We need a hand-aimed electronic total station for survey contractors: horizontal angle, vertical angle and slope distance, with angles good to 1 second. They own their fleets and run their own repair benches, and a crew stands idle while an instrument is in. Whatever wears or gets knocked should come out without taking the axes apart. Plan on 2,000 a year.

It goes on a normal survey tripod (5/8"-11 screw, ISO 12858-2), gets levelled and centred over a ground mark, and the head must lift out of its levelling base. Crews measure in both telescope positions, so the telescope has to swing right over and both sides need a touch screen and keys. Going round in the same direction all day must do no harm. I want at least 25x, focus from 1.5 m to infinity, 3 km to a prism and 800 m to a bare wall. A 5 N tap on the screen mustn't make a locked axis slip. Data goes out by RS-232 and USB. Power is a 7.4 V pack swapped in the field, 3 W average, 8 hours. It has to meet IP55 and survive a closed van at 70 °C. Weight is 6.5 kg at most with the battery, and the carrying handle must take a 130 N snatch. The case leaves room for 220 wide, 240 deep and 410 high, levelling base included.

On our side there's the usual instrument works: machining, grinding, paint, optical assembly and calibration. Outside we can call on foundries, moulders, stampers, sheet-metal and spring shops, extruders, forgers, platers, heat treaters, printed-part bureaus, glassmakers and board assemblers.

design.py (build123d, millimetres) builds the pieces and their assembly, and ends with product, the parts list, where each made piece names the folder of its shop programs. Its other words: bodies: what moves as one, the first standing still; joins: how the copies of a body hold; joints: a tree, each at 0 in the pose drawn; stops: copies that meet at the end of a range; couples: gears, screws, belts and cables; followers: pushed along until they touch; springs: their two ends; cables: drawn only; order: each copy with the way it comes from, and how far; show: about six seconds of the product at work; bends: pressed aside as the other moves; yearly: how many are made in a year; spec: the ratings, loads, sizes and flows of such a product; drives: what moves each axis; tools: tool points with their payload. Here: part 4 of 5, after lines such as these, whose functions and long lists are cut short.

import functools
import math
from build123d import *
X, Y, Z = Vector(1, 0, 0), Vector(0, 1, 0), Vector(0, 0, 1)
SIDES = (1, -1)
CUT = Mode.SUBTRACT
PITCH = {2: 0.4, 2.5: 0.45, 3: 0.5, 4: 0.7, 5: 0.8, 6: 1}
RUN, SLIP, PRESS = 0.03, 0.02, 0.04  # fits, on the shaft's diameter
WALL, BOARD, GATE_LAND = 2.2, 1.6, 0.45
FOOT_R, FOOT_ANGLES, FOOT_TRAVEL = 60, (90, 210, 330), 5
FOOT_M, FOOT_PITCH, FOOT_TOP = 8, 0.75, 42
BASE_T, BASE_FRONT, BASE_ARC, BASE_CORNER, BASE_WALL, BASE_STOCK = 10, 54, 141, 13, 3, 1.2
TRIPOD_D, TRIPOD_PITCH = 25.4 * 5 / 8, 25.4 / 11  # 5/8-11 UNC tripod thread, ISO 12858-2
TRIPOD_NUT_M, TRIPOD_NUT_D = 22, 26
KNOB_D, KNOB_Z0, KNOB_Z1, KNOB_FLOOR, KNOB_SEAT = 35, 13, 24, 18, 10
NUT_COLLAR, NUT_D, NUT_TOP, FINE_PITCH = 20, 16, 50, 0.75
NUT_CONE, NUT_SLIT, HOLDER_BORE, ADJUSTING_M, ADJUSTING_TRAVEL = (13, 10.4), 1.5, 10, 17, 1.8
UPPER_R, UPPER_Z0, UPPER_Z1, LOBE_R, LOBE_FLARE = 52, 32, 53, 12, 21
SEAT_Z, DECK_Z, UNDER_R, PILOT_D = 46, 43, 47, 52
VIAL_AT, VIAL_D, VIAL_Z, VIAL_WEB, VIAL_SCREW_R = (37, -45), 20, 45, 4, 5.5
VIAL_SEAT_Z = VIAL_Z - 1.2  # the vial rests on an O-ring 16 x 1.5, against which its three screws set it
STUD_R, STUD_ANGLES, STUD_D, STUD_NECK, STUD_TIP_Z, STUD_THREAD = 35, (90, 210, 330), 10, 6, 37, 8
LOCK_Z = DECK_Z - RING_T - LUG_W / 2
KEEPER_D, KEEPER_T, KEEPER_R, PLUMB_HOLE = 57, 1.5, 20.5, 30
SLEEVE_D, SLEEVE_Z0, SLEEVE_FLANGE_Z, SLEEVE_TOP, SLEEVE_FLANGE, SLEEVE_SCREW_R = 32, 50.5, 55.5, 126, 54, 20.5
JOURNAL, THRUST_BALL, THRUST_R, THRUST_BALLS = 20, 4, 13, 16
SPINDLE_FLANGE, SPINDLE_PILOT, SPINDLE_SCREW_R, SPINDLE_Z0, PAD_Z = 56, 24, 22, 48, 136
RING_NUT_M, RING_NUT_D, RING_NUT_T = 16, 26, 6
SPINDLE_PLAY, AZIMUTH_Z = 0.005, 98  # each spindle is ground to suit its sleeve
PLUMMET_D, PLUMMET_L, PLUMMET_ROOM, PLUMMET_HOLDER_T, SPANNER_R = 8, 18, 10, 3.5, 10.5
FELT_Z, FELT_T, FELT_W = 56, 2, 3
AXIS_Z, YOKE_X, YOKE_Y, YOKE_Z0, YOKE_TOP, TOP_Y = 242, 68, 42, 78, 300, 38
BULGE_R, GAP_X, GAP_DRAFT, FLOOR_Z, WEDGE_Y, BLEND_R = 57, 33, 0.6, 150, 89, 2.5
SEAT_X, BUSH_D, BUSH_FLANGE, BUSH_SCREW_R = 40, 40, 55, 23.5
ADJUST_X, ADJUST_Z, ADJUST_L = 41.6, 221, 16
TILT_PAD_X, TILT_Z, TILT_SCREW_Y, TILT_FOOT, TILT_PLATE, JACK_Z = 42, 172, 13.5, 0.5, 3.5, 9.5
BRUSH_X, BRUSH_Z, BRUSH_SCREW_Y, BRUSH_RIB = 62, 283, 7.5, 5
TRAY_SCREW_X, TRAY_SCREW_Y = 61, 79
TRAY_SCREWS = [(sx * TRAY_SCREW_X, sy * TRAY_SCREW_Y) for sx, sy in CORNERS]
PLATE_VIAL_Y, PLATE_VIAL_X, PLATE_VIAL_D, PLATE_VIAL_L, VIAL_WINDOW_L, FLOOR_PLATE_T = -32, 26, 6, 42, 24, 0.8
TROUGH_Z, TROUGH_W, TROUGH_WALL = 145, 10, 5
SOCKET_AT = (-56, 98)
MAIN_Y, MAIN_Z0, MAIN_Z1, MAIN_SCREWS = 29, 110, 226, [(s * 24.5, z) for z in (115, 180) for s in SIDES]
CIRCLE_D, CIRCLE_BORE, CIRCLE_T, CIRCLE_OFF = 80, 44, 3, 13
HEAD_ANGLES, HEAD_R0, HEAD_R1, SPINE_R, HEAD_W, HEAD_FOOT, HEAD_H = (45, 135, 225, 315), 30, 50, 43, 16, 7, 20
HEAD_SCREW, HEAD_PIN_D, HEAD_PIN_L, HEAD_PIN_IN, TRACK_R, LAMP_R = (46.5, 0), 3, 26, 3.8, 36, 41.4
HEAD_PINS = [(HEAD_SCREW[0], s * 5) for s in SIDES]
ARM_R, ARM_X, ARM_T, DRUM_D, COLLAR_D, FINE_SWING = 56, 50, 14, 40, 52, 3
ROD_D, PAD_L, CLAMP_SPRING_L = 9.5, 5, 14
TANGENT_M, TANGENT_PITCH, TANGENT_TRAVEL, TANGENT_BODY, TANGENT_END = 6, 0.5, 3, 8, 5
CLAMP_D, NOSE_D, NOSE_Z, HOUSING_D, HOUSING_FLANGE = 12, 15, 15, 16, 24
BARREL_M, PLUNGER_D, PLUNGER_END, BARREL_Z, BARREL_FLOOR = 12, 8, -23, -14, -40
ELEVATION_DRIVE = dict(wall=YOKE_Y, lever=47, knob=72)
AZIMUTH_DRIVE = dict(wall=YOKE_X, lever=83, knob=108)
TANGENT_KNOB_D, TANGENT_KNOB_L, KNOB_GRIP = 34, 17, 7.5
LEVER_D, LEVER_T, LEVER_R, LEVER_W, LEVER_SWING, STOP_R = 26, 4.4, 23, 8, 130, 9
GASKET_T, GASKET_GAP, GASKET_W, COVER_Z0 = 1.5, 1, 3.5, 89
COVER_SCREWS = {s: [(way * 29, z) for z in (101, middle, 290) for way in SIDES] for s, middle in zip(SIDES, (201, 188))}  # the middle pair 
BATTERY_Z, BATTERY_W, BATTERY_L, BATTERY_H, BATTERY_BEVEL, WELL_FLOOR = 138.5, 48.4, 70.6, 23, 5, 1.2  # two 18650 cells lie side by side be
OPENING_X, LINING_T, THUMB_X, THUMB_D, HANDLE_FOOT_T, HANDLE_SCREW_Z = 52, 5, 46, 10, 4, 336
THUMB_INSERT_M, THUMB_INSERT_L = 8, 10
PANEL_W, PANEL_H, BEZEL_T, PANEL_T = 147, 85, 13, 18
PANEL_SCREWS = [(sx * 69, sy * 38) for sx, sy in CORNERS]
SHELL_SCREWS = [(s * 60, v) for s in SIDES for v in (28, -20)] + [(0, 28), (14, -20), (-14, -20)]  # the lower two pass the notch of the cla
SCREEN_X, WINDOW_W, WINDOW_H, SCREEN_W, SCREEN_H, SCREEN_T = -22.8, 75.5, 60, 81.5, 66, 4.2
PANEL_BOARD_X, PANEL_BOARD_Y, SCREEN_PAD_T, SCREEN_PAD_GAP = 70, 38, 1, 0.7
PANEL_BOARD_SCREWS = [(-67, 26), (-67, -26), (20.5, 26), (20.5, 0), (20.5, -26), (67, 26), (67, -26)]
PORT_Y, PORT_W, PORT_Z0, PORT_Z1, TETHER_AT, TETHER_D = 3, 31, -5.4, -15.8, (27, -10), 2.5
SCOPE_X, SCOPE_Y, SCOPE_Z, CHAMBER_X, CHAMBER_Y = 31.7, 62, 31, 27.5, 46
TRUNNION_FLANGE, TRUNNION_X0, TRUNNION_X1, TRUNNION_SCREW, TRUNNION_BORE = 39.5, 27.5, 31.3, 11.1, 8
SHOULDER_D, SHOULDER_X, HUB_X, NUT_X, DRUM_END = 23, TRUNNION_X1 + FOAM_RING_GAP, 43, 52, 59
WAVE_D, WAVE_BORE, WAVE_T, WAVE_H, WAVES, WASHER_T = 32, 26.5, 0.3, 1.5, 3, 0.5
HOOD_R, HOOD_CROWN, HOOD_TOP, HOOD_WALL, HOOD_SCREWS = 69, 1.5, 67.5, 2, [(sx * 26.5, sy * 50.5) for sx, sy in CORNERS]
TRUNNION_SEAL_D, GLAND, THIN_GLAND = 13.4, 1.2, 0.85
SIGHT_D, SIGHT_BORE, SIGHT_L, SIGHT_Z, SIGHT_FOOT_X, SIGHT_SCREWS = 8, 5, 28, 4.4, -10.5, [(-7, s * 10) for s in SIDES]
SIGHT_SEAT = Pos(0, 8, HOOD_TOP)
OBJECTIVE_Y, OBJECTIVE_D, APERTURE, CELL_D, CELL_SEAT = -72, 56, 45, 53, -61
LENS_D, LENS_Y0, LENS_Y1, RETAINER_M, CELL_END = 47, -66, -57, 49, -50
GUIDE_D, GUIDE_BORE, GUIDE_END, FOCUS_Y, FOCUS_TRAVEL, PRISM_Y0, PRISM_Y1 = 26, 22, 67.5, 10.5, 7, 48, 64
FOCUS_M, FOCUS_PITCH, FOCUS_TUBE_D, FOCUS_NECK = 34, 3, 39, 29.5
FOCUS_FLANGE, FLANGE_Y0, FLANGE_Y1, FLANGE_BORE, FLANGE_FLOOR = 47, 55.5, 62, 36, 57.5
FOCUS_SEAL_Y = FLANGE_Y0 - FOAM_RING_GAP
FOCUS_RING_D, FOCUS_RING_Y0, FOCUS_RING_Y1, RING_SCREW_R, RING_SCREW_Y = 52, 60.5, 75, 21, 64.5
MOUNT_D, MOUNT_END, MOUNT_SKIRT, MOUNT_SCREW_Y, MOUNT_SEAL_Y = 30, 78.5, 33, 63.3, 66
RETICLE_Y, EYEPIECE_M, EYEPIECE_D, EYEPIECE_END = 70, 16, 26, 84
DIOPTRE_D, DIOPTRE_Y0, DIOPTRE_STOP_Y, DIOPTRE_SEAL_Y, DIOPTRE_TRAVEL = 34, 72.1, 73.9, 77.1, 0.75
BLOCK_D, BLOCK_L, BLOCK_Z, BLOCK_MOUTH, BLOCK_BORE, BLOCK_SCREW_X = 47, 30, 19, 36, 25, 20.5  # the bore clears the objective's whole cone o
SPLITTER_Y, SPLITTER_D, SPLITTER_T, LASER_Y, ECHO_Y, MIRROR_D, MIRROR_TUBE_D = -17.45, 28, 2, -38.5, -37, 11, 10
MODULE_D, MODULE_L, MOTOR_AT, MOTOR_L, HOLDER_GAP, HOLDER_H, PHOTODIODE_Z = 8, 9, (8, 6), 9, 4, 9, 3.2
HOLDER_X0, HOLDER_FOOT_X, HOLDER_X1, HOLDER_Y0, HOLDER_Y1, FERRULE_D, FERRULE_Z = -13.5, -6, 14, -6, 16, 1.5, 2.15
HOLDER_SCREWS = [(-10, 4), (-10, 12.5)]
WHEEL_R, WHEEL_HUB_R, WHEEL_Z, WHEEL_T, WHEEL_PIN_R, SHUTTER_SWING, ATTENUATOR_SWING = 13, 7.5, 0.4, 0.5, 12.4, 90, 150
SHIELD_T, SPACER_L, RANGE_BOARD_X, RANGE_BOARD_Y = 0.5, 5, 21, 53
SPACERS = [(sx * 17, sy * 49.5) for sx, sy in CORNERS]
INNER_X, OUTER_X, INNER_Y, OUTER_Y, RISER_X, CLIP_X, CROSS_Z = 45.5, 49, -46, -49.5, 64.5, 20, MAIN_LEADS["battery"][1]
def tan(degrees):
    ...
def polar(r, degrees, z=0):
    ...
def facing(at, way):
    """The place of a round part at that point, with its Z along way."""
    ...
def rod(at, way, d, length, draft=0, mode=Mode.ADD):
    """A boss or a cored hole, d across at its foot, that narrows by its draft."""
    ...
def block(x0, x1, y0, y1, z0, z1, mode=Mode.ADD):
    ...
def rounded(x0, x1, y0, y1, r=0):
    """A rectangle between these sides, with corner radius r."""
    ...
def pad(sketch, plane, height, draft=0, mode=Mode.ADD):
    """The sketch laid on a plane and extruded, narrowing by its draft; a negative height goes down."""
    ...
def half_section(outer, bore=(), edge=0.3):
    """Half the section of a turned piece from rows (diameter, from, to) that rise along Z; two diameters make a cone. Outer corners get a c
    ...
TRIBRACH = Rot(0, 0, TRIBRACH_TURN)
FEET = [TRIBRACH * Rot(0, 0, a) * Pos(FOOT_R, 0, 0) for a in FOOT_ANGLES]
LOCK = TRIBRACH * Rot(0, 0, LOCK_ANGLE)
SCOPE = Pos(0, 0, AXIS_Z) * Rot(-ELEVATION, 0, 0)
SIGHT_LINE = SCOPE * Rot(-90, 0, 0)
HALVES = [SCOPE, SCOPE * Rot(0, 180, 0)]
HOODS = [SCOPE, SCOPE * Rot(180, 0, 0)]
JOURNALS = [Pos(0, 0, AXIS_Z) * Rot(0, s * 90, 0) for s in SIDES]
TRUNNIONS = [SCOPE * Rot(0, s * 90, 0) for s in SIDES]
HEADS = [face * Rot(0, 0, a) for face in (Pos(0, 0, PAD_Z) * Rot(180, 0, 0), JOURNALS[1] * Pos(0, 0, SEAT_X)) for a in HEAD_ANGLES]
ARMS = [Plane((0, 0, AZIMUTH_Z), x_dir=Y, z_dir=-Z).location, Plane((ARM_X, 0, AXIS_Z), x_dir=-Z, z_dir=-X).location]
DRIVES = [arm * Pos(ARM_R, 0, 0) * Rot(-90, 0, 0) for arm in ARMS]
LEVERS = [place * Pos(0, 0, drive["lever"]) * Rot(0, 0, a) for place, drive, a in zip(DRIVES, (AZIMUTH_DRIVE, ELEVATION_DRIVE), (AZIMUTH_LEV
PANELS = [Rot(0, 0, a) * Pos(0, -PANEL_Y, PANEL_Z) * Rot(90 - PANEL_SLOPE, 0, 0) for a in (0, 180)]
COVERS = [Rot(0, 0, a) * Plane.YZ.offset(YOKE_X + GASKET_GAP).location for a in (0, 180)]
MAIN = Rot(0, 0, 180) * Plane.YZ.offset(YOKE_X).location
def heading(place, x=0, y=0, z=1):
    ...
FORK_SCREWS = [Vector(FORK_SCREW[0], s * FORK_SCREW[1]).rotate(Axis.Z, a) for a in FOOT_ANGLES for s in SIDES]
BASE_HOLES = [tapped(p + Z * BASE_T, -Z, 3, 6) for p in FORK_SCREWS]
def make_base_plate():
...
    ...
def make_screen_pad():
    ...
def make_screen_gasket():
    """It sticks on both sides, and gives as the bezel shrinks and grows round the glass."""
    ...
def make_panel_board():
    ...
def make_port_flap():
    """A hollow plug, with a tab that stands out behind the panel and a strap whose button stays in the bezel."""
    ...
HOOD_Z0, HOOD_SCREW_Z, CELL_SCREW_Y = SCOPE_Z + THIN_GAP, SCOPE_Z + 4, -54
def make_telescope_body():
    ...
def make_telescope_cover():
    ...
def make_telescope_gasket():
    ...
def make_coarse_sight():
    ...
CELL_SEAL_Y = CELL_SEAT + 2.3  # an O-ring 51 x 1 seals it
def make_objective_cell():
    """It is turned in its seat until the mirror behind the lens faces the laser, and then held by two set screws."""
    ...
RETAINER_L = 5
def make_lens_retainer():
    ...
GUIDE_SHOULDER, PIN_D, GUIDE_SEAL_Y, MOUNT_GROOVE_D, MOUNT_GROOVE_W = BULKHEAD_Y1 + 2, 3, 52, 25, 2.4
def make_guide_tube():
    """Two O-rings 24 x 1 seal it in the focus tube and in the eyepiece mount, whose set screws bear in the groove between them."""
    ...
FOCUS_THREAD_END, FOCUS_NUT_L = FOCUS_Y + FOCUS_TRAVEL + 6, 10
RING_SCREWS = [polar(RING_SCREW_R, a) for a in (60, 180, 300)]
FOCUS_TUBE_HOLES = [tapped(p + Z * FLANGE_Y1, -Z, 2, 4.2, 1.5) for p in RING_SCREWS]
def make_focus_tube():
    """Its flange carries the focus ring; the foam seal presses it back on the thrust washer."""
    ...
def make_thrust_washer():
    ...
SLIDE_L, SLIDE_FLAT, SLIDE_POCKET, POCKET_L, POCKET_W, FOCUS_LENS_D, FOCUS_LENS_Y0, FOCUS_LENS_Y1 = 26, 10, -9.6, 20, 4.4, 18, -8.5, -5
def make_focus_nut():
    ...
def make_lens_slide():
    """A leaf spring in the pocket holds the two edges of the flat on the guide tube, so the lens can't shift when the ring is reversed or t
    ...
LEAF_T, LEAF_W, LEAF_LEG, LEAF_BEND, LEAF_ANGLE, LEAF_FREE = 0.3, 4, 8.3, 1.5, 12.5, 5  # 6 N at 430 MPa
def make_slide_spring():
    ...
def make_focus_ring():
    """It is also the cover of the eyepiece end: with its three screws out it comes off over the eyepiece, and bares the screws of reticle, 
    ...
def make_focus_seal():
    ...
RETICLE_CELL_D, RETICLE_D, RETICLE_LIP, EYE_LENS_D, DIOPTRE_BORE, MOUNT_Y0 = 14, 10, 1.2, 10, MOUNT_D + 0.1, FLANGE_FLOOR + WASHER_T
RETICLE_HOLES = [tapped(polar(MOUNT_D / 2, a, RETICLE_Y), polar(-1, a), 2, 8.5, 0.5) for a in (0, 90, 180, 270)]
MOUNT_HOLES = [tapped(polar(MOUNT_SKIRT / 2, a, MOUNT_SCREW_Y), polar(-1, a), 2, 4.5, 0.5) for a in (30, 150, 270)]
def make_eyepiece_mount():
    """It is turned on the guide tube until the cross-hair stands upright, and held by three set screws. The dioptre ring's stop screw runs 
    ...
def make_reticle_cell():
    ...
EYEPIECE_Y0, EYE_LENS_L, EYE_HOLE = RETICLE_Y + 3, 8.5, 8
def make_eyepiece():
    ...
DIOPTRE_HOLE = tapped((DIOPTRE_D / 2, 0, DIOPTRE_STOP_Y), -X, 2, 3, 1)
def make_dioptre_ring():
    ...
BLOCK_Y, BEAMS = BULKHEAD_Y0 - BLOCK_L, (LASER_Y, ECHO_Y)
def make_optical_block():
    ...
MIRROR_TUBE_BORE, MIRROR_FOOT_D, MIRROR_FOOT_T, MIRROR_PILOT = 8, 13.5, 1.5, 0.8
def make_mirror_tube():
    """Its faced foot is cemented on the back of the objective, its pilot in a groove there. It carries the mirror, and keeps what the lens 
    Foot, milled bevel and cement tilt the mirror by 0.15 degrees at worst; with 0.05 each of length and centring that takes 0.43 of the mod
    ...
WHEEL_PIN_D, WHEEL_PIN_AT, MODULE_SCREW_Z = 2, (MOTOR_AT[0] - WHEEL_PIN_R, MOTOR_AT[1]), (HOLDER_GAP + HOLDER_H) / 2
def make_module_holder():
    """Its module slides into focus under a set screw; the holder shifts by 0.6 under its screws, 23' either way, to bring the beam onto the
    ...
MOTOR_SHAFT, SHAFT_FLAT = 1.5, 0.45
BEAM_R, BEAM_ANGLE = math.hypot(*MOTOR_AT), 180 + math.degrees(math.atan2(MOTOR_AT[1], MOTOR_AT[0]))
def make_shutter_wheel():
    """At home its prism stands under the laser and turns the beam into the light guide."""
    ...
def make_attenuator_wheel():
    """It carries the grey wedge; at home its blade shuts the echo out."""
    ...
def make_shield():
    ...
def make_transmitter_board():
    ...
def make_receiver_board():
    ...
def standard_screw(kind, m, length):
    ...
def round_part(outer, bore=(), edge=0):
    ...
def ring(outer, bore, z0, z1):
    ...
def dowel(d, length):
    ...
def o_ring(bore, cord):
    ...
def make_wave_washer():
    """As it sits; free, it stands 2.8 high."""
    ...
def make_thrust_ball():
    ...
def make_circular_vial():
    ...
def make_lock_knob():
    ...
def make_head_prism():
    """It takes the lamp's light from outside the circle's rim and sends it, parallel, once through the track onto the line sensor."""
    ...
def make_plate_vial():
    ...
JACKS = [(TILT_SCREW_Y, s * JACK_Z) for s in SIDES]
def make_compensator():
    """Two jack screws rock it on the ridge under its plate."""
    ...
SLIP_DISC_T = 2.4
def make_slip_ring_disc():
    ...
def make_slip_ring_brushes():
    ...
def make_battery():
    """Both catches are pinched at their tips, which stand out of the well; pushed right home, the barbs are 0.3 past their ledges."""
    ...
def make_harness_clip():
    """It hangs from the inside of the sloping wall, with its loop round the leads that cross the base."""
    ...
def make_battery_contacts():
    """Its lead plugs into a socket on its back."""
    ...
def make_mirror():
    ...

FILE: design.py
def make_shutter_prism():
    half = FERRULE_Z - WHEEL_Z - WHEEL_T
    with BuildPart() as prism:
        with BuildSketch(Plane.XZ):
            Polygon((-half, 0), (half, 0), (half, 2 * half), align=None)
        extrude(amount=half, both=True)
    return prism.part


def make_reference_ferrule():
    """It ends beside the echo's cone, in a facet that throws its light onto the chip."""
    with BuildPart() as ferrule:
        rod((HOLDER_X0, 0, FERRULE_Z), X, FERRULE_D, -HOLDER_X0 - 0.8)
        split(bisect_by=Plane((-0.8, 0, FERRULE_Z + FERRULE_D / 2), z_dir=(-1, 0, 1.6)))
    return ferrule.part


def make_motor_shaft():
    with BuildPart() as shaft:
        rod((0, 0, WHEEL_Z - HOLDER_GAP - 0.1), Z, MOTOR_SHAFT, MOTOR_L + 1.65)
        block(SHAFT_FLAT, MOTOR_SHAFT, -MOTOR_SHAFT, MOTOR_SHAFT, -HOLDER_GAP, -1, CUT)
    return shaft.part


def make_screen():
    with BuildPart() as screen:
        block(-SCREEN_W / 2, SCREEN_W / 2, -SCREEN_H / 2, SCREEN_H / 2, SCREEN_PAD_GAP, SCREEN_T)
    return screen.part


def make_usb_socket():
    """It lies on the back of the panel board, 0.5 over its edge, with its mouth in the port."""
    mouth = Plane.YZ.offset(PANEL_BOARD_X + 0.5)
    with BuildPart() as socket:
        pad(rounded(PORT_Y - 4.5, PORT_Y + 4.5, -3.2, 0, 1.2), mouth, -7.3)
        pad(rounded(PORT_Y - 4.2, PORT_Y + 4.2, -2.9, -0.3, 1), mouth, -6, mode=CUT)
        block(PANEL_BOARD_X - 6, PANEL_BOARD_X, PORT_Y - 3.3, PORT_Y + 3.3, -1.95, -1.25)
    return socket.part


def make_objective_lens():
    with BuildPart() as lens:
        with BuildSketch(Plane.XZ):
            with BuildLine():
                RadiusArc((0, LENS_Y0 - 3), (APERTURE / 2 - 0.5, LENS_Y0), -82)
                Polyline((APERTURE / 2 - 0.5, LENS_Y0), (LENS_D / 2, LENS_Y0), (LENS_D / 2, LENS_Y1), (0, LENS_Y1), (0, LENS_Y0 - 3))
            make_face()
        revolve(axis=Axis.Z)
        revolve(half_section([(MIRROR_TUBE_D, LENS_Y1 - MIRROR_PILOT - 0.2, LENS_Y1)], [(MIRROR_TUBE_BORE - 0.2, LENS_Y1 - MIRROR_PILOT - 0.2, LENS_Y1)], 0), Axis.Z, mode=CUT)
    return lens.part


def make_spacer():
    with BuildPart() as spacer:
        with BuildSketch():
            RegularPolygon(2, 6, major_radius=False)
        extrude(amount=SPACER_L)
        rod((0, 0, 0), -Z, 2.5, 4)
        rod((0, 0, SPACER_L), -Z, 2.5, SPACER_L - 0.8, mode=CUT)
    return spacer.part


def cap(m, length):
    return standard_screw("ISO4762", m, length)


def button(m, length):
    return standard_screw("ISO7380", m, length)


def countersunk(m, length):
    return standard_screw("ISO10642", m, length)


def grub(m, length):
    return standard_screw("ISO4026", m, length)


def tip_at(at, way, length):
    """The place of a set screw that comes along way and bears at that point."""
    return facing(Vector(at) - Vector(way) * length, -Vector(way))


FLIP = Rot(180, 0, 0)
SHIELD_Z = SCOPE_Z + SHIELD_T
RANGE_Z = SHIELD_Z + SPACER_L
HOLDERS = [half * Pos(0, beam, BLOCK_Z) for half, beam in zip(HALVES, BEAMS)]
MOTORS = [holder * Pos(*MOTOR_AT, HOLDER_GAP) for holder in HOLDERS]

BLADES = [motor * Rot(0, 0, a) for motor, a in zip(MOTORS, (BEAM_ANGLE + SHUTTER_SWING, 0))]
WHEELS = [blade * Pos(0, 0, WHEEL_Z - HOLDER_GAP) for blade in BLADES]
SLIDE = SIGHT_LINE * Pos(0, 0, FOCUS_Y)
LEAF = SLIDE * Pos(-math.sqrt(GUIDE_BORE ** 2 - LEAF_W ** 2) / 2, 0, 0) * Rot(0, 90 + LEAF_ANGLE / 2, 0) * Pos(-(LEAF_BEND + LEAF_T) * tan(LEAF_ANGLE / 2), 0, 0)
PLUMMET = Pos(0, 0, SPINDLE_Z0 - GLAND) * FLIP
HEAD_BOARDS = [head * Pos(0, 0, HEAD_H + BOARD) * FLIP for head in HEADS]
PANEL_BOARDS = [panel * Pos(0, 0, PANEL_BOARD_Z - BOARD) for panel in PANELS]
RANGE_BOARDS = [half * Pos(0, 0, RANGE_Z) for half in HALVES]
COMPENSATOR = side_plane(-1, TILT_PAD_X).location * Pos(0, TILT_Z, 0)
BRUSHES = side_plane(1, BRUSH_X).location * Pos(0, AXIS_Z, 0)
SLIP_DISC = TRUNNIONS[0] * Pos(0, 0, DRUM_END)
CONTACTS = COVERS[0] * Pos(0, BATTERY_Z, 0)
SOCKET = facing((-YOKE_X, *SOCKET_AT), -X)
BOTH = (AZIMUTH_DRIVE, ELEVATION_DRIVE)

if __name__ == "__main__":
    ring_nut, circle, ball = make_ring_nut(), ring(CIRCLE_D, CIRCLE_BORE, 0, CIRCLE_T), make_thrust_ball()
    foot_screw, foot_knob, foot_nut, foot_cap, stud = make_foot_screw(), make_foot_knob(), make_foot_nut(), make_foot_cap(), make_stud()
    ball_seat, nut_holder, adjusting_ring, head_pin = make_ball_seat(), make_nut_holder(), make_adjusting_ring(), dowel(HEAD_PIN_D, HEAD_PIN_L)
    bracket, prism, head_board, spacer = make_head_bracket(), make_head_prism(), make_head_board(), make_spacer()
    arm, shoe, push_rod, cam, plunger = make_clamp_arm(), make_clamp_pad(), make_push_rod(), make_clamp_cam(), make_plunger()
    clamp_spring, plunger_spring, knob, lever = make_clamp_spring(), make_plunger_spring(), make_tangent_knob(), make_clamp_lever()
    trunnion, dust_ring, gasket, thumb_screw = make_trunnion(), make_dust_ring(), make_cover_gasket(), make_thumb_screw()
    keypad, screen, screen_pad, panel_board, flap = make_keypad(), make_screen(), make_screen_pad(), make_panel_board(), make_port_flap()
    screen_gasket, holder_washer, wheel_pin = make_screen_gasket(), ring(5, 2.2, 0, 0.3), dowel(WHEEL_PIN_D, 8)
    sight, holder, shield, plug, clip = make_coarse_sight(), make_module_holder(), make_shield(), make_catch_plug(), make_harness_clip()
    thumb_insert = round_part([(THUMB_INSERT_M, -THUMB_INSERT_L, 0)], [(0, -THUMB_INSERT_L, 2 - THUMB_INSERT_L), (5, 2 - THUMB_INSERT_L, 0)], 0.3)
    washer, insert, stop_pin = ring(9, 4.3, 0, 0.8), ring(3.5, 2.5, -INSERT_L, 0), dowel(2, STOP_PIN_L)
    motor = round_part([(MODULE_D, 0, MOTOR_L)], [(MOTOR_SHAFT + 0.1, 0, 7), (0, 7, MOTOR_L)])
    motor_shaft, thrust_washer = make_motor_shaft(), make_thrust_washer()
    assembly = Compound(children=[
        TRIBRACH * make_base_plate(),  # Base plate-1
        *[foot * ball_seat for foot in FEET],  # Ball seat
        TRIBRACH * Pos(0, 0, BASE_T) * make_spring_plate(),  # Spring plate-1
        *[TRIBRACH * Pos(p + Z * SPRING_TOP) * button(3, 6) for p in FORK_SCREWS],  # Spring plate screw
        TRIBRACH * make_tripod_nut(),  # Tripod nut-1
        *[foot * foot_screw for foot in FEET],  # Foot screw
        *[foot * foot_knob for foot in FEET],  # Foot knob
        *[foot * foot_nut for foot in FEET],  # Foot nut
        *[foot * nut_holder for foot in FEET],  # Nut holder
        *[foot * adjusting_ring for foot in FEET],  # Adjusting ring
        *[foot * Pos(0, 0, FOOT_TOP) * washer for foot in FEET],  # Foot stop washer
        *[foot * Pos(0, 0, FOOT_TOP + 0.8) * button(4, 6) for foot in FEET],  # Foot stop screw
        *[foot * Pos(0, 0, UPPER_Z1) * foot_cap for foot in FEET],  # Foot cap
        TRIBRACH * make_upper_plate(),  # Upper plate-1
        TRIBRACH * Pos(*VIAL_AT, (VIAL_SEAT_Z + VIAL_Z) / 2) * o_ring(16, 1.5),  # Vial cushion-1
        TRIBRACH * Pos(*VIAL_AT, VIAL_Z) * make_circular_vial(),  # Circular vial-1
        *[TRIBRACH * facing(p + Z * (VIAL_Z - VIAL_WEB), -Z) * cap(2, 8) for p in VIAL_SCREWS],  # Vial screw
        LOCK * Pos(0, 0, DECK_Z) * make_lock_ring(),  # Lock ring-1
        LOCK * Pos(0, 0, DECK_Z) * make_lock_lug(),  # Lock lug-1
        *[LOCK * Pos(*p, DECK_Z) * countersunk(3, 8) for p in LUG_SCREWS],  # Lug screw
        LOCK * Pos(UPPER_R, 0, LOCK_Z) * Rot(0, 90, 0) * make_lock_knob(),  # Lock knob-1
        TRIBRACH * Pos(0, 0, KEEPER_Z - KEEPER_T) * make_ring_keeper(),  # Ring keeper-1
        *[TRIBRACH * facing(p + Z * (KEEPER_Z - KEEPER_T), -Z) * button(3, 6) for p in KEEPER_SCREWS],  # Keeper screw
        TRIBRACH * make_fixed_base(),  # Fixed base-1
        Pos(0, 0, FELT_Z) * make_skirt_felt(),  # Skirt felt-1
        make_azimuth_drum(),  # Azimuth drum-1
        *[TRIBRACH * Pos(polar(STUD_R, a)) * stud for a in STUD_ANGLES],  # Stud
        TRIBRACH * make_sleeve(),  # Sleeve-1
        *[TRIBRACH * facing(p + Z * SLEEVE_Z0, -Z) * cap(4, 12) for p in SLEEVE_SCREWS],  # Sleeve screw
        make_azimuth_hub(),  # Azimuth hub-1
        *[tip_at(Vector(h["at"]) + Vector(h["along"]) * (HUB_D - SLEEVE_D + SLIP) / 2, h["along"], 6) * grub(4, 6) for h in HUB_HOLES],  # Hub set screw
        Pos(0, 0, CIRCLE_Z) * circle,  # Glass circle-1
        TRUNNIONS[1] * Pos(0, 0, SEAT_X + CIRCLE_OFF) * circle,  # Glass circle-2
        Pos(0, 0, SLEEVE_TOP) * make_ball_cage(),  # Ball cage-1
        *[Pos(p + Z * (SLEEVE_TOP + THRUST_BALL / 2)) * ball for p in THRUST_PLACES],  # Thrust ball
        make_spindle(),  # Spindle-1
        *[facing(p + Z * RACE_Z, -Z) * cap(4, 12) for p in SPINDLE_SCREWS],  # Spindle screw
        Pos(0, 0, SPINDLE_NUT_Z) * FLIP * ring_nut,  # Ring nut-1
        *[place * Pos(0, 0, NUT_X) * ring_nut for place in TRUNNIONS],  # Ring nut
        PLUMMET * Pos(0, 0, -GLAND / 2) * o_ring(12, 1.5),  # Plummet cushion-1
        PLUMMET * make_plummet_holder(),  # Plummet holder-1
        PLUMMET * Pos(0, 0, PLUMMET_HOLDER_T) * round_part([(PLUMMET_D - 0.05, -PLUMMET_L, 0)], [(0, -PLUMMET_L, -2), (4, -2, 0)]),  # Plummet laser-1
        *[PLUMMET * Pos(h["at"]) * cap(2, 10) for h in PLUMMET_HOLDER_HOLES],  # Plummet screw
        make_yoke(),  # Yoke-1
        *[Pos(s * CLIP_X, 0, 0) * clip for s in SIDES],  # Harness clip
        Pos(0, 0, TRAY_Z1) * make_bottom_gasket(),  # Bottom gasket-1
        make_bottom_cover(),  # Bottom cover-1
        *[facing((*p, TRAY_Z0), -Z) * button(3, 8) for p in TRAY_SCREWS],  # Bottom screw
        *[head * bracket for head in HEADS],  # Head bracket
        *[head * Pos(*p, -HEAD_PIN_IN) * head_pin for head in HEADS for p in HEAD_PINS],  # Head pin
        *[head * Pos(0, 0, HEAD_FOOT) * prism for head in HEADS],  # Head prism
        *[place * head_board for place in HEAD_BOARDS],  # Head board
        *[head * Pos(*HEAD_SCREW, HEAD_H + BOARD) * cap(2, 25) for head in HEADS],  # Head screw
        *[place * arm for place in ARMS],  # Clamp arm
        *[place * facing((DRUM_D / 2 - RUN, 0, 0), X) * shoe for place in ARMS],  # Clamp pad
        *[place * facing((ROD_START - CLAMP_SPRING_L - RUN / 2, 0, 0), X) * clamp_spring for place in ARMS],  # Clamp spring
        *[place * facing((ROD_START, 0, 0), X) * push_rod for place in ARMS],  # Push rod
        *[place * cam for place in DRIVES],  # Clamp cam
        LEVERS[0] * Pos(0, 0, -AZIMUTH_DRIVE["lever"]) * Rot(0, 0, STOP_ANGLE) * make_azimuth_housing(),  # Azimuth housing-1
        LEVERS[1] * Pos(0, 0, -ELEVATION_DRIVE["lever"]) * Rot(0, 0, STOP_ANGLE) * make_elevation_housing(),  # Elevation housing-1
        *[place * Pos(polar(STOP_R, STOP_ANGLE, stop_end(drive) - STOP_PIN_L - drive["lever"])) * stop_pin for place, drive in zip(LEVERS, BOTH)],  # Stop pin
        *[place * Pos(0, 0, drive["wall"] - HOUSING_SEAL_IN) * o_ring(14, 1) for place, drive in zip(DRIVES, BOTH)],  # Housing seal
        *[place * Pos(0, 0, drive["lever"] - 0.1 - SLEEVE_SEAL_W / 2) * o_ring(12, 1.5) for place, drive in zip(DRIVES, BOTH)],  # Sleeve seal
        *[place * Pos(0, 0, screw_collar(drive) - SCREW_SEAL_IN) * o_ring(6.5, 1) for place, drive in zip(DRIVES, BOTH)],  # Tangent seal
        tip_at((TRAY_SCREW_X, ARM_R, AZIMUTH_Z - HOUSING_D / 2), Z, 10) * grub(4, 10),  # Azimuth housing screw-1
        tip_at((ARM_X + HOUSING_D / 2, 7 - YOKE_Y, ELEVATION_Z), -X, 4) * grub(3, 4),  # Elevation housing screw-1
        DRIVES[0] * make_azimuth_clamp_sleeve(),  # Azimuth clamp sleeve-1
        DRIVES[1] * make_elevation_clamp_sleeve(),  # Elevation clamp sleeve-1
        DRIVES[0] * make_azimuth_tangent_screw(),  # Azimuth tangent screw-1
        DRIVES[1] * make_elevation_tangent_screw(),  # Elevation tangent screw-1
        *[place * lever for place in LEVERS],  # Clamp lever
        *[place * Pos(0, 0, drive["knob"] - TANGENT_KNOB_L) * knob for place, drive in zip(DRIVES, BOTH)],  # Tangent knob
        DRIVES[0] * make_azimuth_barrel(),  # Azimuth barrel-1
        DRIVES[1] * make_elevation_barrel(),  # Elevation barrel-1
        *[place * plunger for place in DRIVES],  # Plunger
        *[place * Pos(0, 0, BARREL_FLOOR) * plunger_spring for place in DRIVES],  # Plunger spring
        JOURNALS[0] * make_squaring_bush(),  # Squaring bush-1
        *[JOURNALS[0] * Pos(h["at"]) * cap(3, 8) for h in SQUARING_BUSH_HOLES],  # Squaring bush screw
        JOURNALS[0] * Pos(0, 0, WAVE_X) * make_wave_washer(),  # Axis wave washer-1
        JOURNALS[0] * Pos(0, 0, HUB_X - WASHER_T) * thrust_washer,  # Thrust washer-2
        JOURNALS[1] * make_floating_bush(),  # Floating bush-1
        *[JOURNALS[1] * Pos(h["at"]) * countersunk(3, 8) for h in BUSH_HOLES],  # Floating bush screw
        *[place * Pos(0, 0, BUSH_GROOVE_X) * o_ring(37, 1.5) for place in JOURNALS],  # Bush seal
        *[facing((ADJUST_X, s * (ADJUST_TIP + ADJUST_L), ADJUST_Z), Y * s) * grub(3, ADJUST_L) for s in SIDES],  # Squaring screw
        *[place * trunnion for place in TRUNNIONS],  # Trunnion
        *[place * Pos(*p, TRUNNION_X1) * countersunk(3, 8) for place in TRUNNIONS for p in TRUNNION_SCREWS],  # Trunnion screw
        *[place * Pos(0, 0, TRUNNION_X0 - GLAND / 2) * o_ring(10, 1.5) for place in TRUNNIONS],  # Trunnion seal
        *[place * Pos(0, 0, TRUNNION_X1) * dust_ring for place in TRUNNIONS],  # Dust ring
        TRUNNIONS[0] * make_clamp_drum(),  # Clamp drum-1
        TRUNNIONS[1] * make_elevation_hub(),  # Elevation hub-1
        SLIP_DISC * make_slip_ring_disc(),  # Slip ring disc-1
        *[SLIP_DISC * Pos(h["at"][0], 0, SLIP_DISC_T) * cap(2, 6) for h in DRUM_HOLES],  # Disc screw
        BRUSHES * make_slip_ring_brushes(),  # Slip ring brushes-1
        *[facing((BRUSH_X + 4, s * BRUSH_SCREW_Y, BRUSH_Z), X) * cap(2, 8) for s in SIDES],  # Brush screw
        COMPENSATOR * make_compensator(),  # Compensator-1
        COMPENSATOR * Pos(TILT_SCREW_Y, 0, TILT_PLATE) * cap(3, 8),  # Compensator screw-1
        COMPENSATOR * Pos(ECCENTRIC_OFF - TILT_SCREW_Y, 0, TILT_PLATE) * make_eccentric_bush(),  # Eccentric bush-1
        COMPENSATOR * Pos(-TILT_SCREW_Y, 0, TILT_PLATE + ECCENTRIC_T) * cap(3, 10),  # Eccentric screw-1
        *[COMPENSATOR * tip_at((*p, 0), -Z, 5) * grub(2.5, 5) for p in JACKS],  # Jack screw
        MAIN * make_main_board(),  # Main board-1
        *[MAIN * Pos(*p, BOARD) * button(3, 6) for p in MAIN_SCREWS],  # Main board screw
        SOCKET * round_part([(12, -9, 0), (14, 0, 3)], [(0, -9, -3), (8, -3, 3)], 0.4),  # Serial socket-1
        Pos(0, PLATE_VIAL_Y, 0) * make_plate_vial(),  # Plate vial-1
        Pos(-PLATE_VIAL_X, PLATE_VIAL_Y, TROUGH_Z) * ring(7, 3.2, 0, 0.5),  # Vial wave washer-1
        Pos(-PLATE_VIAL_X, PLATE_VIAL_Y, 0) * make_capstan_screw(),  # Capstan screw-1
        Pos(PLATE_VIAL_X, PLATE_VIAL_Y, EAR_Z1) * button(3, 6),  # Plate vial screw-1
        Pos(0, 0, FLOOR_Z) * make_floor_plate(),  # Floor plate-1
        *[place * Pos(0, 0, -GASKET_GAP) * gasket for place in COVERS],  # Cover gasket
        COVERS[0] * make_right_cover(),  # Right cover-1
        COVERS[1] * make_left_cover(),  # Left cover-1
        *[place * Pos(*p, 2) * cap(3, 8) for place, s in zip(COVERS, SIDES) for p in COVER_SCREWS[s]],  # Cover screw
        *[place * Pos(*p, COVER_RING_GAP / 2 - GASKET_GAP) * o_ring(3, 1) for place, s in zip(COVERS, SIDES) for p in COVER_SCREWS[s]],  # Cover screw seal
        *[COVERS[0] * side * plug for side in WELL_SIDES],  # Catch plug
        CONTACTS * make_battery_contacts(),  # Battery contacts-1
        CONTACTS * Pos(0, 0, CONTACT_SEAL_Z) * make_contact_seal(),  # Contact seal-1
        COVERS[0] * make_battery(),  # Battery-1
        make_handle(),  # Handle-1
        make_handle_lining(),  # Handle lining-1
        *[place * countersunk(2, 10) for place in HANDLE_SCREWS],  # Handle screw
        *[Pos(s * THUMB_X, 0, YOKE_TOP) * thumb_insert for s in SIDES],  # Thumb insert
        *[Pos(s * THUMB_X, 0, YOKE_TOP + HANDLE_FOOT_T) * thumb_screw for s in SIDES],  # Thumb screw
        *[panel * Pos(0, 0, -PANEL_T) * make_panel_gasket() for panel in PANELS],  # Panel gasket
        *[panel * make_rear_shell() for panel in PANELS],  # Rear shell
        *[panel * Pos(*p, SHELL_FLOOR) * button(3, 8) for panel in PANELS for p in SHELL_SCREWS],  # Shell screw
        *[panel * Pos(*p, INSERT_Z) * insert for panel in PANELS for p in PANEL_SCREWS],  # Shell insert
        *[panel * Pos(0, 0, REBATE_Z) * make_bezel_gasket() for panel in PANELS],  # Bezel gasket
        *[panel * make_bezel() for panel in PANELS],  # Bezel
        *[panel * Pos(*p, PANEL_SCREW_Z) * cap(2.5, 12) for panel in PANELS for p in PANEL_SCREWS],  # Bezel screw
        *[panel * Pos(SCREEN_X, 0, PANEL_BOARD_Z) * screen for panel in PANELS],  # Touch screen
        *[panel * Pos(SCREEN_X, 0, -WALL) * screen_gasket for panel in PANELS],  # Screen gasket
        *[panel * Pos(SCREEN_X, 0, PANEL_BOARD_Z) * screen_pad for panel in PANELS],  # Screen pad
        *[panel * keypad for panel in PANELS],  # Keypad
        *[place * make_usb_socket() for place in PANEL_BOARDS],  # USB socket
        *[place * panel_board for place in PANEL_BOARDS],  # Panel board
        *[place * Pos(*p) * FLIP * standard_screw("TAPPING", 2.2, 6.5) for place in PANEL_BOARDS for p in PANEL_BOARD_SCREWS],  # Panel board screw
        *[panel * flap for panel in PANELS],  # Port flap
        SCOPE * make_telescope_body(),  # Telescope body-1
        *[hood * Pos(0, 0, SCOPE_Z) * make_telescope_gasket() for hood in HOODS],  # Telescope gasket
        *[hood * make_telescope_cover() for hood in HOODS],  # Telescope cover
        *[hood * Pos(*p, HOOD_SCREW_Z) * cap(2.5, 8) for hood in HOODS for p in HOOD_SCREWS],  # Telescope cover screw
        *[hood * SIGHT_SEAT * sight for hood in HOODS],  # Coarse sight
        *[hood * SIGHT_SEAT * Pos(*p, 2) * standard_screw("TAPPING", 2.2, 6.5) for hood in HOODS for p in SIGHT_SCREWS],  # Sight screw
        SIGHT_LINE * make_objective_cell(),  # Objective cell-1
        SIGHT_LINE * Pos(0, 0, CELL_SEAL_Y) * o_ring(51, 1),  # Cell seal-1
        SIGHT_LINE * make_objective_lens(),  # Objective lens-1
        SIGHT_LINE * Pos(0, 0, LENS_Y1) * make_lens_retainer(),  # Lens retainer-1
        SIGHT_LINE * make_mirror_tube(),  # Mirror tube-1
        SIGHT_LINE * make_mirror(),  # Mirror-1
        *[half * tip_at((0, CELL_SCREW_Y, (CELL_D - SLIP) / 2), -Z, 4) * grub(3, 4) for half in HALVES],  # Cell set screw
        SIGHT_LINE * make_guide_tube(),  # Guide tube-1
        SIGHT_LINE * make_focus_tube(),  # Focus tube-1
        *[SIGHT_LINE * Pos(0, 0, y) * o_ring(24, 1) for y in (GUIDE_SEAL_Y, MOUNT_SEAL_Y)],  # Guide seal
        SIGHT_LINE * Pos(0, 0, FLANGE_FLOOR) * thrust_washer,  # Thrust washer-1
        SIGHT_LINE * make_focus_ring(),  # Focus ring-1
        *[SIGHT_LINE * Pos(p + Z * RING_SCREW_Y) * cap(2, 6) for p in RING_SCREWS],  # Focus ring screw
        SIGHT_LINE * Pos(0, 0, FOCUS_SEAL_Y) * make_focus_seal(),  # Focus seal-1
        SLIDE * make_focus_nut(),  # Focus nut-1
        SLIDE * make_lens_slide(),  # Lens slide-1
        LEAF * make_slide_spring(),  # Slide spring-1
        SLIDE * facing((SLIDE_FLAT - 1.2, 0, 0), X) * dowel(PIN_D, 6),  # Focus pin-1
        SLIDE * round_part([(FOCUS_LENS_D, FOCUS_LENS_Y0, FOCUS_LENS_Y1)]),  # Focus lens-1
        SIGHT_LINE * round_part([(GUIDE_BORE - 0.1, PRISM_Y0, PRISM_Y1)], edge=0.5),  # Erecting prism-1
        SIGHT_LINE * make_eyepiece_mount(),  # Eyepiece mount-1
        *[SIGHT_LINE * facing(h["at"], -Vector(h["along"])) * grub(2, 4) for h in MOUNT_HOLES],  # Mount screw
        SIGHT_LINE * Pos(0, 0, RETICLE_Y) * make_reticle_cell(),  # Reticle cell-1
        SIGHT_LINE * Pos(0, 0, RETICLE_Y) * round_part([(RETICLE_D, 0, 1.5)]),  # Reticle-1

        *[SIGHT_LINE * facing(h["at"], -Vector(h["along"])) * grub(2, 8) for h in RETICLE_HOLES],  # Reticle screw
        SIGHT_LINE * make_eyepiece(),  # Eyepiece-1
        SIGHT_LINE * Pos(0, 0, EYEPIECE_Y0) * round_part([(EYE_LENS_D, 0.5, EYE_LENS_L)]),  # Eye lens-1
        SIGHT_LINE * Pos(0, 0, DIOPTRE_SEAL_Y) * o_ring(28, 1),  # Dioptre seal-1
        SIGHT_LINE * make_dioptre_ring(),  # Dioptre ring-1
        SIGHT_LINE * facing(DIOPTRE_HOLE["at"], X) * grub(2, 3),  # Dioptre stop screw-1
        SIGHT_LINE * Pos(0, 0, BLOCK_Y) * make_optical_block(),  # Optical block-1
        SIGHT_LINE * Pos(0, 0, SPLITTER_Y) * round_part([(SPLITTER_D, 0, SPLITTER_T)]),  # Beam splitter-1
        *[SCOPE * facing((s * BLOCK_SCREW_X, BLOCK_Y, 0), -Y) * cap(3, 35) for s in SIDES],  # Block screw
        *[place * holder for place in HOLDERS],  # Module holder
        *[place * Pos(*p, HOLDER_H) * holder_washer for place in HOLDERS for p in HOLDER_SCREWS],  # Holder washer
        *[place * Pos(*p, HOLDER_H + 0.3) * cap(2, 14) for place in HOLDERS for p in HOLDER_SCREWS],  # Holder screw
        HOLDERS[0] * Pos(0, 0, HOLDER_GAP) * round_part([(MODULE_D, 0, MODULE_L)], [(4, 0, 1), (0, 1, MODULE_L)]),  # Laser diode-1
        HOLDERS[1] * Pos(0, 0, PHOTODIODE_Z) * round_part([(MODULE_D, 0, MODULE_L)], [(5, 0, 1), (0, 1, MODULE_L)]),  # Photodiode-1
        *[place * tip_at((-MODULE_D / 2, 0, MODULE_SCREW_Z), X, 8) * grub(2, 8) for place in HOLDERS],  # Module screw
        HOLDERS[0] * facing((HOLDER_X0, 0, FERRULE_Z), X) * dowel(FERRULE_D, HOLDER_FOOT_X - HOLDER_X0),  # Pick-up ferrule-1
        HOLDERS[1] * make_reference_ferrule(),  # Reference ferrule-1
        *[place * Pos(*WHEEL_PIN_AT, WHEEL_Z - 0.3) * wheel_pin for place in HOLDERS],  # Wheel pin
        *[place * motor for place in MOTORS],  # Wheel motor
        *[place * motor_shaft for place in BLADES],  # Wheel motor shaft
        WHEELS[0] * make_shutter_wheel(),  # Shutter wheel-1
        WHEELS[0] * Pos(BEAM_R, 0, WHEEL_T) * Rot(0, 0, -BEAM_ANGLE) * make_shutter_prism(),  # Shutter prism-1
        WHEELS[1] * make_attenuator_wheel(),  # Attenuator wheel-1
        WHEELS[1] * ring(2 * BEAM_R + 2.4, 5, WHEEL_T, WHEEL_T + 0.2),  # Grey wedge-1
        *[half * Pos(0, 0, SCOPE_Z) * shield for half in HALVES],  # Shield
        *[half * Pos(*p, SHIELD_Z) * spacer for half in HALVES for p in SPACERS],  # Spacer
        RANGE_BOARDS[0] * make_transmitter_board(),  # Transmitter board-1
        RANGE_BOARDS[1] * make_receiver_board(),  # Receiver board-1
        *[place * Pos(*p, BOARD) * button(2.5, 5) for place in RANGE_BOARDS for p in SPACERS],  # Range board screw
    ])


# ---------------------------------------------------------------- product

GREEN, WHITE, BLACK = "#7f9f86 paint", "#f1eff2 plastic", "#16161a plastic"
ALUMINIUM, CAST, DIE_CAST, BRASS, STAINLESS = "aluminium 6061-T6", "aluminium A356", "aluminium A380", "brass C360", "stainless steel 303"


def thread(male, d, pitch, z0, z1, at=(0, 0)):
    return {"male": male, "d": d, "pitch": pitch, "from": [*at, z0], "to": [*at, z1]}


def hole_threads(holes):
    return [{"male": False, "d": h["tap"], "pitch": h["pitch"], "from": h["at"], "to": Vector(h["at"]) + Vector(h["along"]) * h["tap_depth"]} for h in holes if "tap" in h]


def drive_threads(name, drive):
    end, seat, wall = sleeve_end(drive), drive["knob"] - TANGENT_KNOB_L, -drive["wall"]
    return {f"{name} clamp sleeve": [thread(False, TANGENT_M, TANGENT_PITCH, end, end - NUT_L)],
            f"{name} tangent screw": [thread(True, TANGENT_M, TANGENT_PITCH, seat, screw_collar(drive) + 1.5)],
            f"{name} barrel": [thread(True, BARREL_M, 1, wall + 10, wall + 2)]}


THREADS = {
    "Base plate": [thread(False, TRIPOD_NUT_M, 1, BASE_T, 0), *hole_threads(BASE_HOLES)],
    "Tripod nut": [thread(True, TRIPOD_NUT_M, 1, 0.5, BASE_T - 1), thread(False, TRIPOD_D, TRIPOD_PITCH, 0.5, SPRING_TOP + 2.5)],
    "Foot screw": [thread(True, FOOT_M, FOOT_PITCH, FOOT_TOP, KNOB_FLOOR + 2), *hole_threads([FOOT_STOP_HOLE])],
    "Foot nut": [thread(False, FOOT_M, FOOT_PITCH, FOOT_NUT_Z0, FOOT_THREAD_TOP)],
    "Nut holder": [thread(True, ADJUSTING_M, FINE_PITCH, *HOLDER_THREAD)],
    "Adjusting ring": [thread(False, ADJUSTING_M, FINE_PITCH, *ADJUSTING_THREAD)],
    "Stud": [thread(True, 6, 1, SEAT_Z + 2 + STUD_THREAD, SEAT_Z + 2)],
    "Lock lug": hole_threads(LUG_HOLES),
    "Fixed base": hole_threads(FIXED_HOLES),
    "Spindle": [thread(True, RING_NUT_M, 1, SPINDLE_Z0, SPINDLE_NUT_Z - 1.6)],
    "Ring nut": [thread(False, RING_NUT_M, 1, 0, RING_NUT_T), *hole_threads(RING_NUT_HOLES)],
    "Trunnion": [thread(True, RING_NUT_M, 1, NUT_X + RING_NUT_T + 0.5, NUT_X - 0.4)],
    "Yoke": hole_threads([h for group in YOKE_HOLES.values() for h in group]),
    "Capstan screw": [thread(True, 3, PITCH[3], CAPSTAN_TIP, EAR_Z1 - 1.1)],
    "Thumb screw": [thread(True, 5, PITCH[5], -HANDLE_FOOT_T - 6, -2)],
    "Objective cell": [thread(False, RETAINER_M, FINE_PITCH, CELL_END, LENS_Y1)],
    "Lens retainer": [thread(True, RETAINER_M, FINE_PITCH, 0, RETAINER_L)],
    "Focus tube": [thread(False, FOCUS_M, FOCUS_PITCH, GUIDE_SHOULDER + 0.05, FOCUS_THREAD_END), *hole_threads(FOCUS_TUBE_HOLES)],
    "Focus nut": [thread(True, FOCUS_M, FOCUS_PITCH, FOCUS_NUT_L / 2, -FOCUS_NUT_L / 2)],
    "Eyepiece mount": [thread(False, EYEPIECE_M, FINE_PITCH, MOUNT_END, RETICLE_Y + 1.5), *hole_threads(RETICLE_HOLES + MOUNT_HOLES)],
    "Eyepiece": [thread(True, EYEPIECE_M, FINE_PITCH, EYEPIECE_Y0, MOUNT_END - 0.5)],
    **drive_threads("Azimuth", AZIMUTH_DRIVE), **drive_threads("Elevation", ELEVATION_DRIVE),
}

MADE = {
    (CAST, GREEN): ["Upper plate", "Yoke", "Telescope body", "Fixed base"],
    (DIE_CAST, GREEN): ["Base plate", "Bottom cover"],
    (ALUMINIUM, "#1b1b1f anodised"): ["Objective cell", "Lens retainer", "Eyepiece mount", "Eyepiece", "Reticle cell", "Dioptre ring", "Mirror tube", "Optical block"],  # the block's weight balances the focus tube about axis 2
    (ALUMINIUM, "aluminium"): ["Plummet holder"],
    (ALUMINIUM, "hard anodised aluminium"): ["Clamp arm", "Focus tube", "Azimuth housing", "Elevation housing", "Azimuth barrel", "Elevation barrel"],
    ("aluminium 6063-T6", "aluminium"): ["Head bracket", "Module holder"],
    (BRASS, "black paint"): ["Nut holder", "Adjusting ring"],
    (BRASS, "brass"): ["Foot nut", "Lock lug", "Ball cage", "Ring nut", "Guide tube", "Eccentric bush"],
    ("phosphor bronze", "bronze"): ["Squaring bush", "Floating bush", "Clamp pad", "Push rod", "Azimuth clamp sleeve", "Elevation clamp sleeve"],
    (STAINLESS, "stainless steel"): ["Foot screw", "Azimuth drum", "Azimuth tangent screw", "Elevation tangent screw", "Plunger", "Clamp drum", "Capstan screw", "Focus nut", "Lens slide"],
    (STAINLESS, "#f1eff2 paint"): ["Thumb screw"],
    (STAINLESS, "blackened steel"): ["Tripod nut"],
    ("stainless steel 420", "stainless steel"): ["Stud", "Ball seat", "Clamp cam", "Azimuth hub", "Elevation hub"],
    ("bearing steel 100Cr6", "nickel"): ["Sleeve", "Spindle", "Trunnion"],  # their ground faces are bare, greased and behind the seals
    ("spring steel", "black paint"): ["Spring plate"],
    ("spring steel", "steel"): ["Plunger spring", "Clamp spring"],  # greased, as are cam, rod and fork
    ("stainless spring steel 301", "stainless steel"): ["Slide spring"],
    ("stainless steel 304", "stainless steel"): ["Lock ring", "Ring keeper", "Floor plate", "Shield", "Shutter wheel", "Attenuator wheel"],
    ("PTFE", WHITE): ["Thrust washer"],
    ("felt", "grey felt"): ["Skirt felt"],
    ("PC-ABS", WHITE): ["Left cover", "Right cover", "Bezel", "Rear shell", "Telescope cover", "Handle"],
    ("PA6-GF30", WHITE): ["Handle lining"],
    ("PA6-GF30", BLACK): ["Foot knob", "Tangent knob", "Clamp lever", "Focus ring"],
    ("PC-ABS", BLACK): ["Coarse sight"],
    ("silicone", "#dcdde6 plastic"): ["Keypad"],
    ("silicone", "#3c3a42 plastic"): ["Port flap"],
    ("rubber EPDM", "black rubber"): ["Foot cap", "Catch plug"],
    ("foam", "black rubber"): ["Bottom gasket", "Cover gasket", "Panel gasket", "Bezel gasket", "Telescope gasket", "Dust ring", "Focus seal", "Screen pad", "Screen gasket", "Contact seal"],  # closed-cell; those that rub are greased
    ("FR4", "green"): ["Main board", "Panel board", "Head board", "Transmitter board", "Receiver board"],
}

FASTENERS = {
    "ISO4762 M2x6": ["Disc screw", "Focus ring screw"], "ISO4762 M2x8": ["Vial screw", "Brush screw"], "ISO4762 M2x10": ["Plummet screw"], "ISO4762 M2x14": ["Holder screw"], "ISO4762 M2x25": ["Head screw"],
    "ISO4762 M2.5x8": ["Telescope cover screw"], "ISO4762 M2.5x12": ["Bezel screw"],
    "ISO4762 M3x8": ["Compensator screw", "Cover screw", "Squaring bush screw"], "ISO4762 M3x10": ["Eccentric screw"], "ISO4762 M3x35": ["Block screw"], "ISO4762 M4x12": ["Sleeve screw", "Spindle screw"],
    "ISO7380 M2.5x5": ["Range board screw"], "ISO7380 M3x6": ["Spring plate screw", "Keeper screw", "Main board screw", "Plate vial screw"], "ISO7380 M3x8": ["Bottom screw", "Shell screw"], "ISO7380 M4x6": ["Foot stop screw"],
    "ISO10642 M2x10": ["Handle screw"], "ISO10642 M3x8": ["Lug screw", "Floating bush screw", "Trunnion screw"], "TAPPING 2.2x6.5": ["Panel board screw", "Sight screw"],
    "ISO4026 M2x3": ["Dioptre stop screw"], "ISO4026 M2x4": ["Mount screw"], "ISO4026 M2x8": ["Reticle screw", "Module screw"], "ISO4026 M2.5x5": ["Jack screw"],
    "ISO4026 M3x4": ["Cell set screw", "Elevation housing screw"], "ISO4026 M3x16": ["Squaring screw"], "ISO4026 M4x6": ["Hub set screw"], "ISO4026 M4x10": ["Azimuth housing screw"],
    "ISO2338 2x8": ["Wheel pin"], "ISO2338 2x10": ["Stop pin"], "ISO2338 3x6": ["Focus pin"], "ISO2338 3x26": ["Head pin"],
    "ISO7089 M2": ["Holder washer"], "ISO7089 M4": ["Foot stop washer"], "DIN137 M3": ["Vial wave washer"], "INSERT M2.5x4": ["Shell insert"], "BALL 4": ["Thrust ball"],
    "ORING 3x1": ["Cover screw seal"], "ORING 6.5x1": ["Tangent seal"], "ORING 10x1.5": ["Trunnion seal"], "ORING 12x1.5": ["Plummet cushion", "Sleeve seal"], "ORING 14x1": ["Housing seal"], "ORING 16x1.5": ["Vial cushion"],
    "ORING 24x1": ["Guide seal"], "ORING 28x1": ["Dioptre seal"], "ORING 37x1.5": ["Bush seal"], "ORING 51x1": ["Cell seal"],
}
BLACK_SCREWS = ["Spring plate screw", "Bezel screw", "Squaring screw", "Telescope cover screw", "Sight screw", "Focus ring screw"]


def unit(name, material, finish, grams, **more):
    return {"bought": name, "material": material, "finish": finish, "grams": grams, **more}


SLIP_RING, STEPPER = "pancake slip ring, 4 ways, gold on gold, 2 A", "micro stepper motor 8 mm, 5 V 0.4 W"
UNITS = {
    "Circular vial": unit("circular vial 8'/2 mm in its mount", "glass", "#20261f plastic", 7, threads=[thread(False, 2, PITCH[2], 0, 5, (p.X - VIAL_AT[0], p.Y - VIAL_AT[1])) for p in VIAL_SCREWS]),
    "Plate vial": unit("plate vial 30\"/2 mm in its mount", "glass", "#39423a plastic", 9),
    "Lock knob": unit("wing screw M4x12, stainless, with plastic head", "PA6", BLACK, 4, threads=[thread(True, 4, PITCH[4], 0, -12)]),
    "Thumb insert": unit("closed-end threaded insert M5 in M8x1 x 10", STAINLESS, "stainless steel", 2.5, threads=[thread(True, THUMB_INSERT_M, 1, 0, -THUMB_INSERT_L), thread(False, 5, PITCH[5], 0, 2 - THUMB_INSERT_L)]),
    "Axis wave washer": unit("wave spring washer 32 x 26.5 x 0.3, three waves, free height 2.8, 30 N at 1.5", "stainless spring steel 301", "stainless steel", 0.6),
    "Harness clip": unit("self-adhesive cable tie mount 10 x 10 with its tie", "PA6", WHITE, 0.3),
    "Glass circle": unit("absolute code disc 80 x 44 x 3, chrome on glass", "glass", "clear", 26),
    "Head prism": unit("return prism 9 x 8.6 x 5 with a collimating face, f 16", "glass", "clear", 0.7),
    "Plummet laser": unit("laser module 635 nm class 2, 8 x 18, 3.3 V 0.1 W", "brass", "brass", 5),
    "Compensator": unit("dual-axis liquid tilt sensor, 3', 3.3 V 0.1 W", "aluminium", BLACK, 35, threads=[thread(False, 2.5, PITCH[2.5], TILT_PLATE, TILT_FOOT, p) for p in JACKS]),
    "Slip ring disc": unit(SLIP_RING, "FR4", "brass", 12),
    "Slip ring brushes": unit(SLIP_RING, "PBT-GF30", BLACK, 2),
    "Serial socket": unit("round 6-pin panel socket, RS-232C", "brass", "chrome", 6, threads=[thread(True, 12, 1, 0, -9)]),
    "Battery": unit("lithium-ion battery pack 7.4 V 3400 mAh with protection and thermistor", "PC-ABS", WHITE, 120),
    "Battery contacts": unit("3-pin spring contact block with JST PH socket, 2 A", "PBT-GF30", BLACK, 2),
    "Touch screen": unit("3.5-inch 320 x 240 transflective TFT with touch glass, 3.3 V 0.4 W", "glass", "#35547e plastic", 42),
    "USB socket": unit("USB-C socket, USB 2.0, 16-pin, for soldering", "steel", "stainless steel", 0.7),
    "Objective lens": unit("coated achromat lens 47 mm, f 90, with a centring groove 10 mm in its back", "glass", "#10123c plastic", 48),
    "Focus lens": unit("negative achromat lens 18 mm, f -40", "glass", "clear", 3),
    "Erecting prism": unit("Schmidt-Pechan roof prism pair, BaK4, 10 mm aperture, 46.2 mm glass path, in a round mount 22 x 16", "glass", "clear", 13),
    "Beam splitter": unit("dichroic plate 28 x 2, reflects 658 nm", "glass", "clear", 3),
    "Mirror": unit("elliptical mirror 11 mm, opaque, silvered on both sides", "glass", "chrome", 0.4),
    "Shutter prism": unit("mirror prism 2.5 mm", "glass", "chrome", 0.02),
    "Grey wedge": unit("circular grey wedge on film, 22 mm, density 0 to 4", "PC", "#55555a plastic", 0.1),
    "Pick-up ferrule": unit("ferrule 1.5 mm for a 0.5 mm light guide", "steel", "stainless steel", 0.1),
    "Reference ferrule": unit("side-firing ferrule 1.5 mm with grey filter, for a 0.5 mm light guide", "steel", "stainless steel", 0.15),
    "Reticle": unit("cross-line reticle 10 mm", "glass", "clear", 0.3),
    "Eye lens": unit("eyepiece lens group 10 mm, f 9.5", "glass", "clear", 2),
    "Laser diode": unit("laser diode 658 nm class 3R with monitor diode and focusing lens, 8 mm, 3 V 0.15 W", "brass", "brass", 3),
    "Photodiode": unit("avalanche photodiode 0.5 mm, 80 to 120 V, with band filter, 8 mm", "steel", "steel", 2),
    "Wheel motor": unit(STEPPER, "steel", "steel", 2.2),
    "Wheel motor shaft": unit(STEPPER, "steel", "steel", 0.13),
    "Spacer": unit("hexagon spacer M2.5 x 5, male-female", "brass", "brass", 0.6, threads=[thread(True, 2.5, PITCH[2.5], 0, -4), thread(False, 2.5, PITCH[2.5], SPACER_L, 0.8)]),
}

PIECES = {name: {"folder": name.lower().replace(" ", "_"), "material": material, "finish": finish} for (material, finish), names in MADE.items() for name in names}
PIECES |= {name: {"bought": size, **({"material": "stainless steel 304"} if size.startswith(("ISO", "TAPPING")) else {})} for size, names in FASTENERS.items() for name in names} | UNITS
for name, threads in THREADS.items():
    PIECES[name]["threads"] = threads
for name in BLACK_SCREWS:
    PIECES[name]["finish"] = "blackened steel"
for name in ("Spring plate", "Slide spring"):
    PIECES[name]["flexible"] = True


def copies(name, *numbers):
    return [f"{name}-{n}" for n in numbers]


def every(name, count, first=1):
    return copies(name, *range(first, first + count))


def ones(*names):
    return [f"{name}-1" for name in names]


def put(what, way=None, travel=0, **more):
    step = {"put": [what] if isinstance(what, str) else what, **more}
    return step | {"from": way, "travel": travel} if way is not None else step


def group(name, *steps):
    return {"group": name, "steps": list(steps)}


def joint(name, kind, on, moves, place, span=None, **more):
    """A joint on the Z of a place."""
    return {"name": name, "type": kind, "on": on, "moves": moves, "at": place.position, "axis": heading(place), **({"range": span} if span else {}), **more}


AXES = [(1, "azimuth", "Azimuth", AZIMUTH_DRIVE), (2, "elevation", "Elevation", ELEVATION_DRIVE)]
REAR = heading(SIGHT_LINE)
FOOT_TURN, TANGENT_TURN = 360 * FOOT_TRAVEL / FOOT_PITCH, 360 * TANGENT_TRAVEL / TANGENT_PITCH
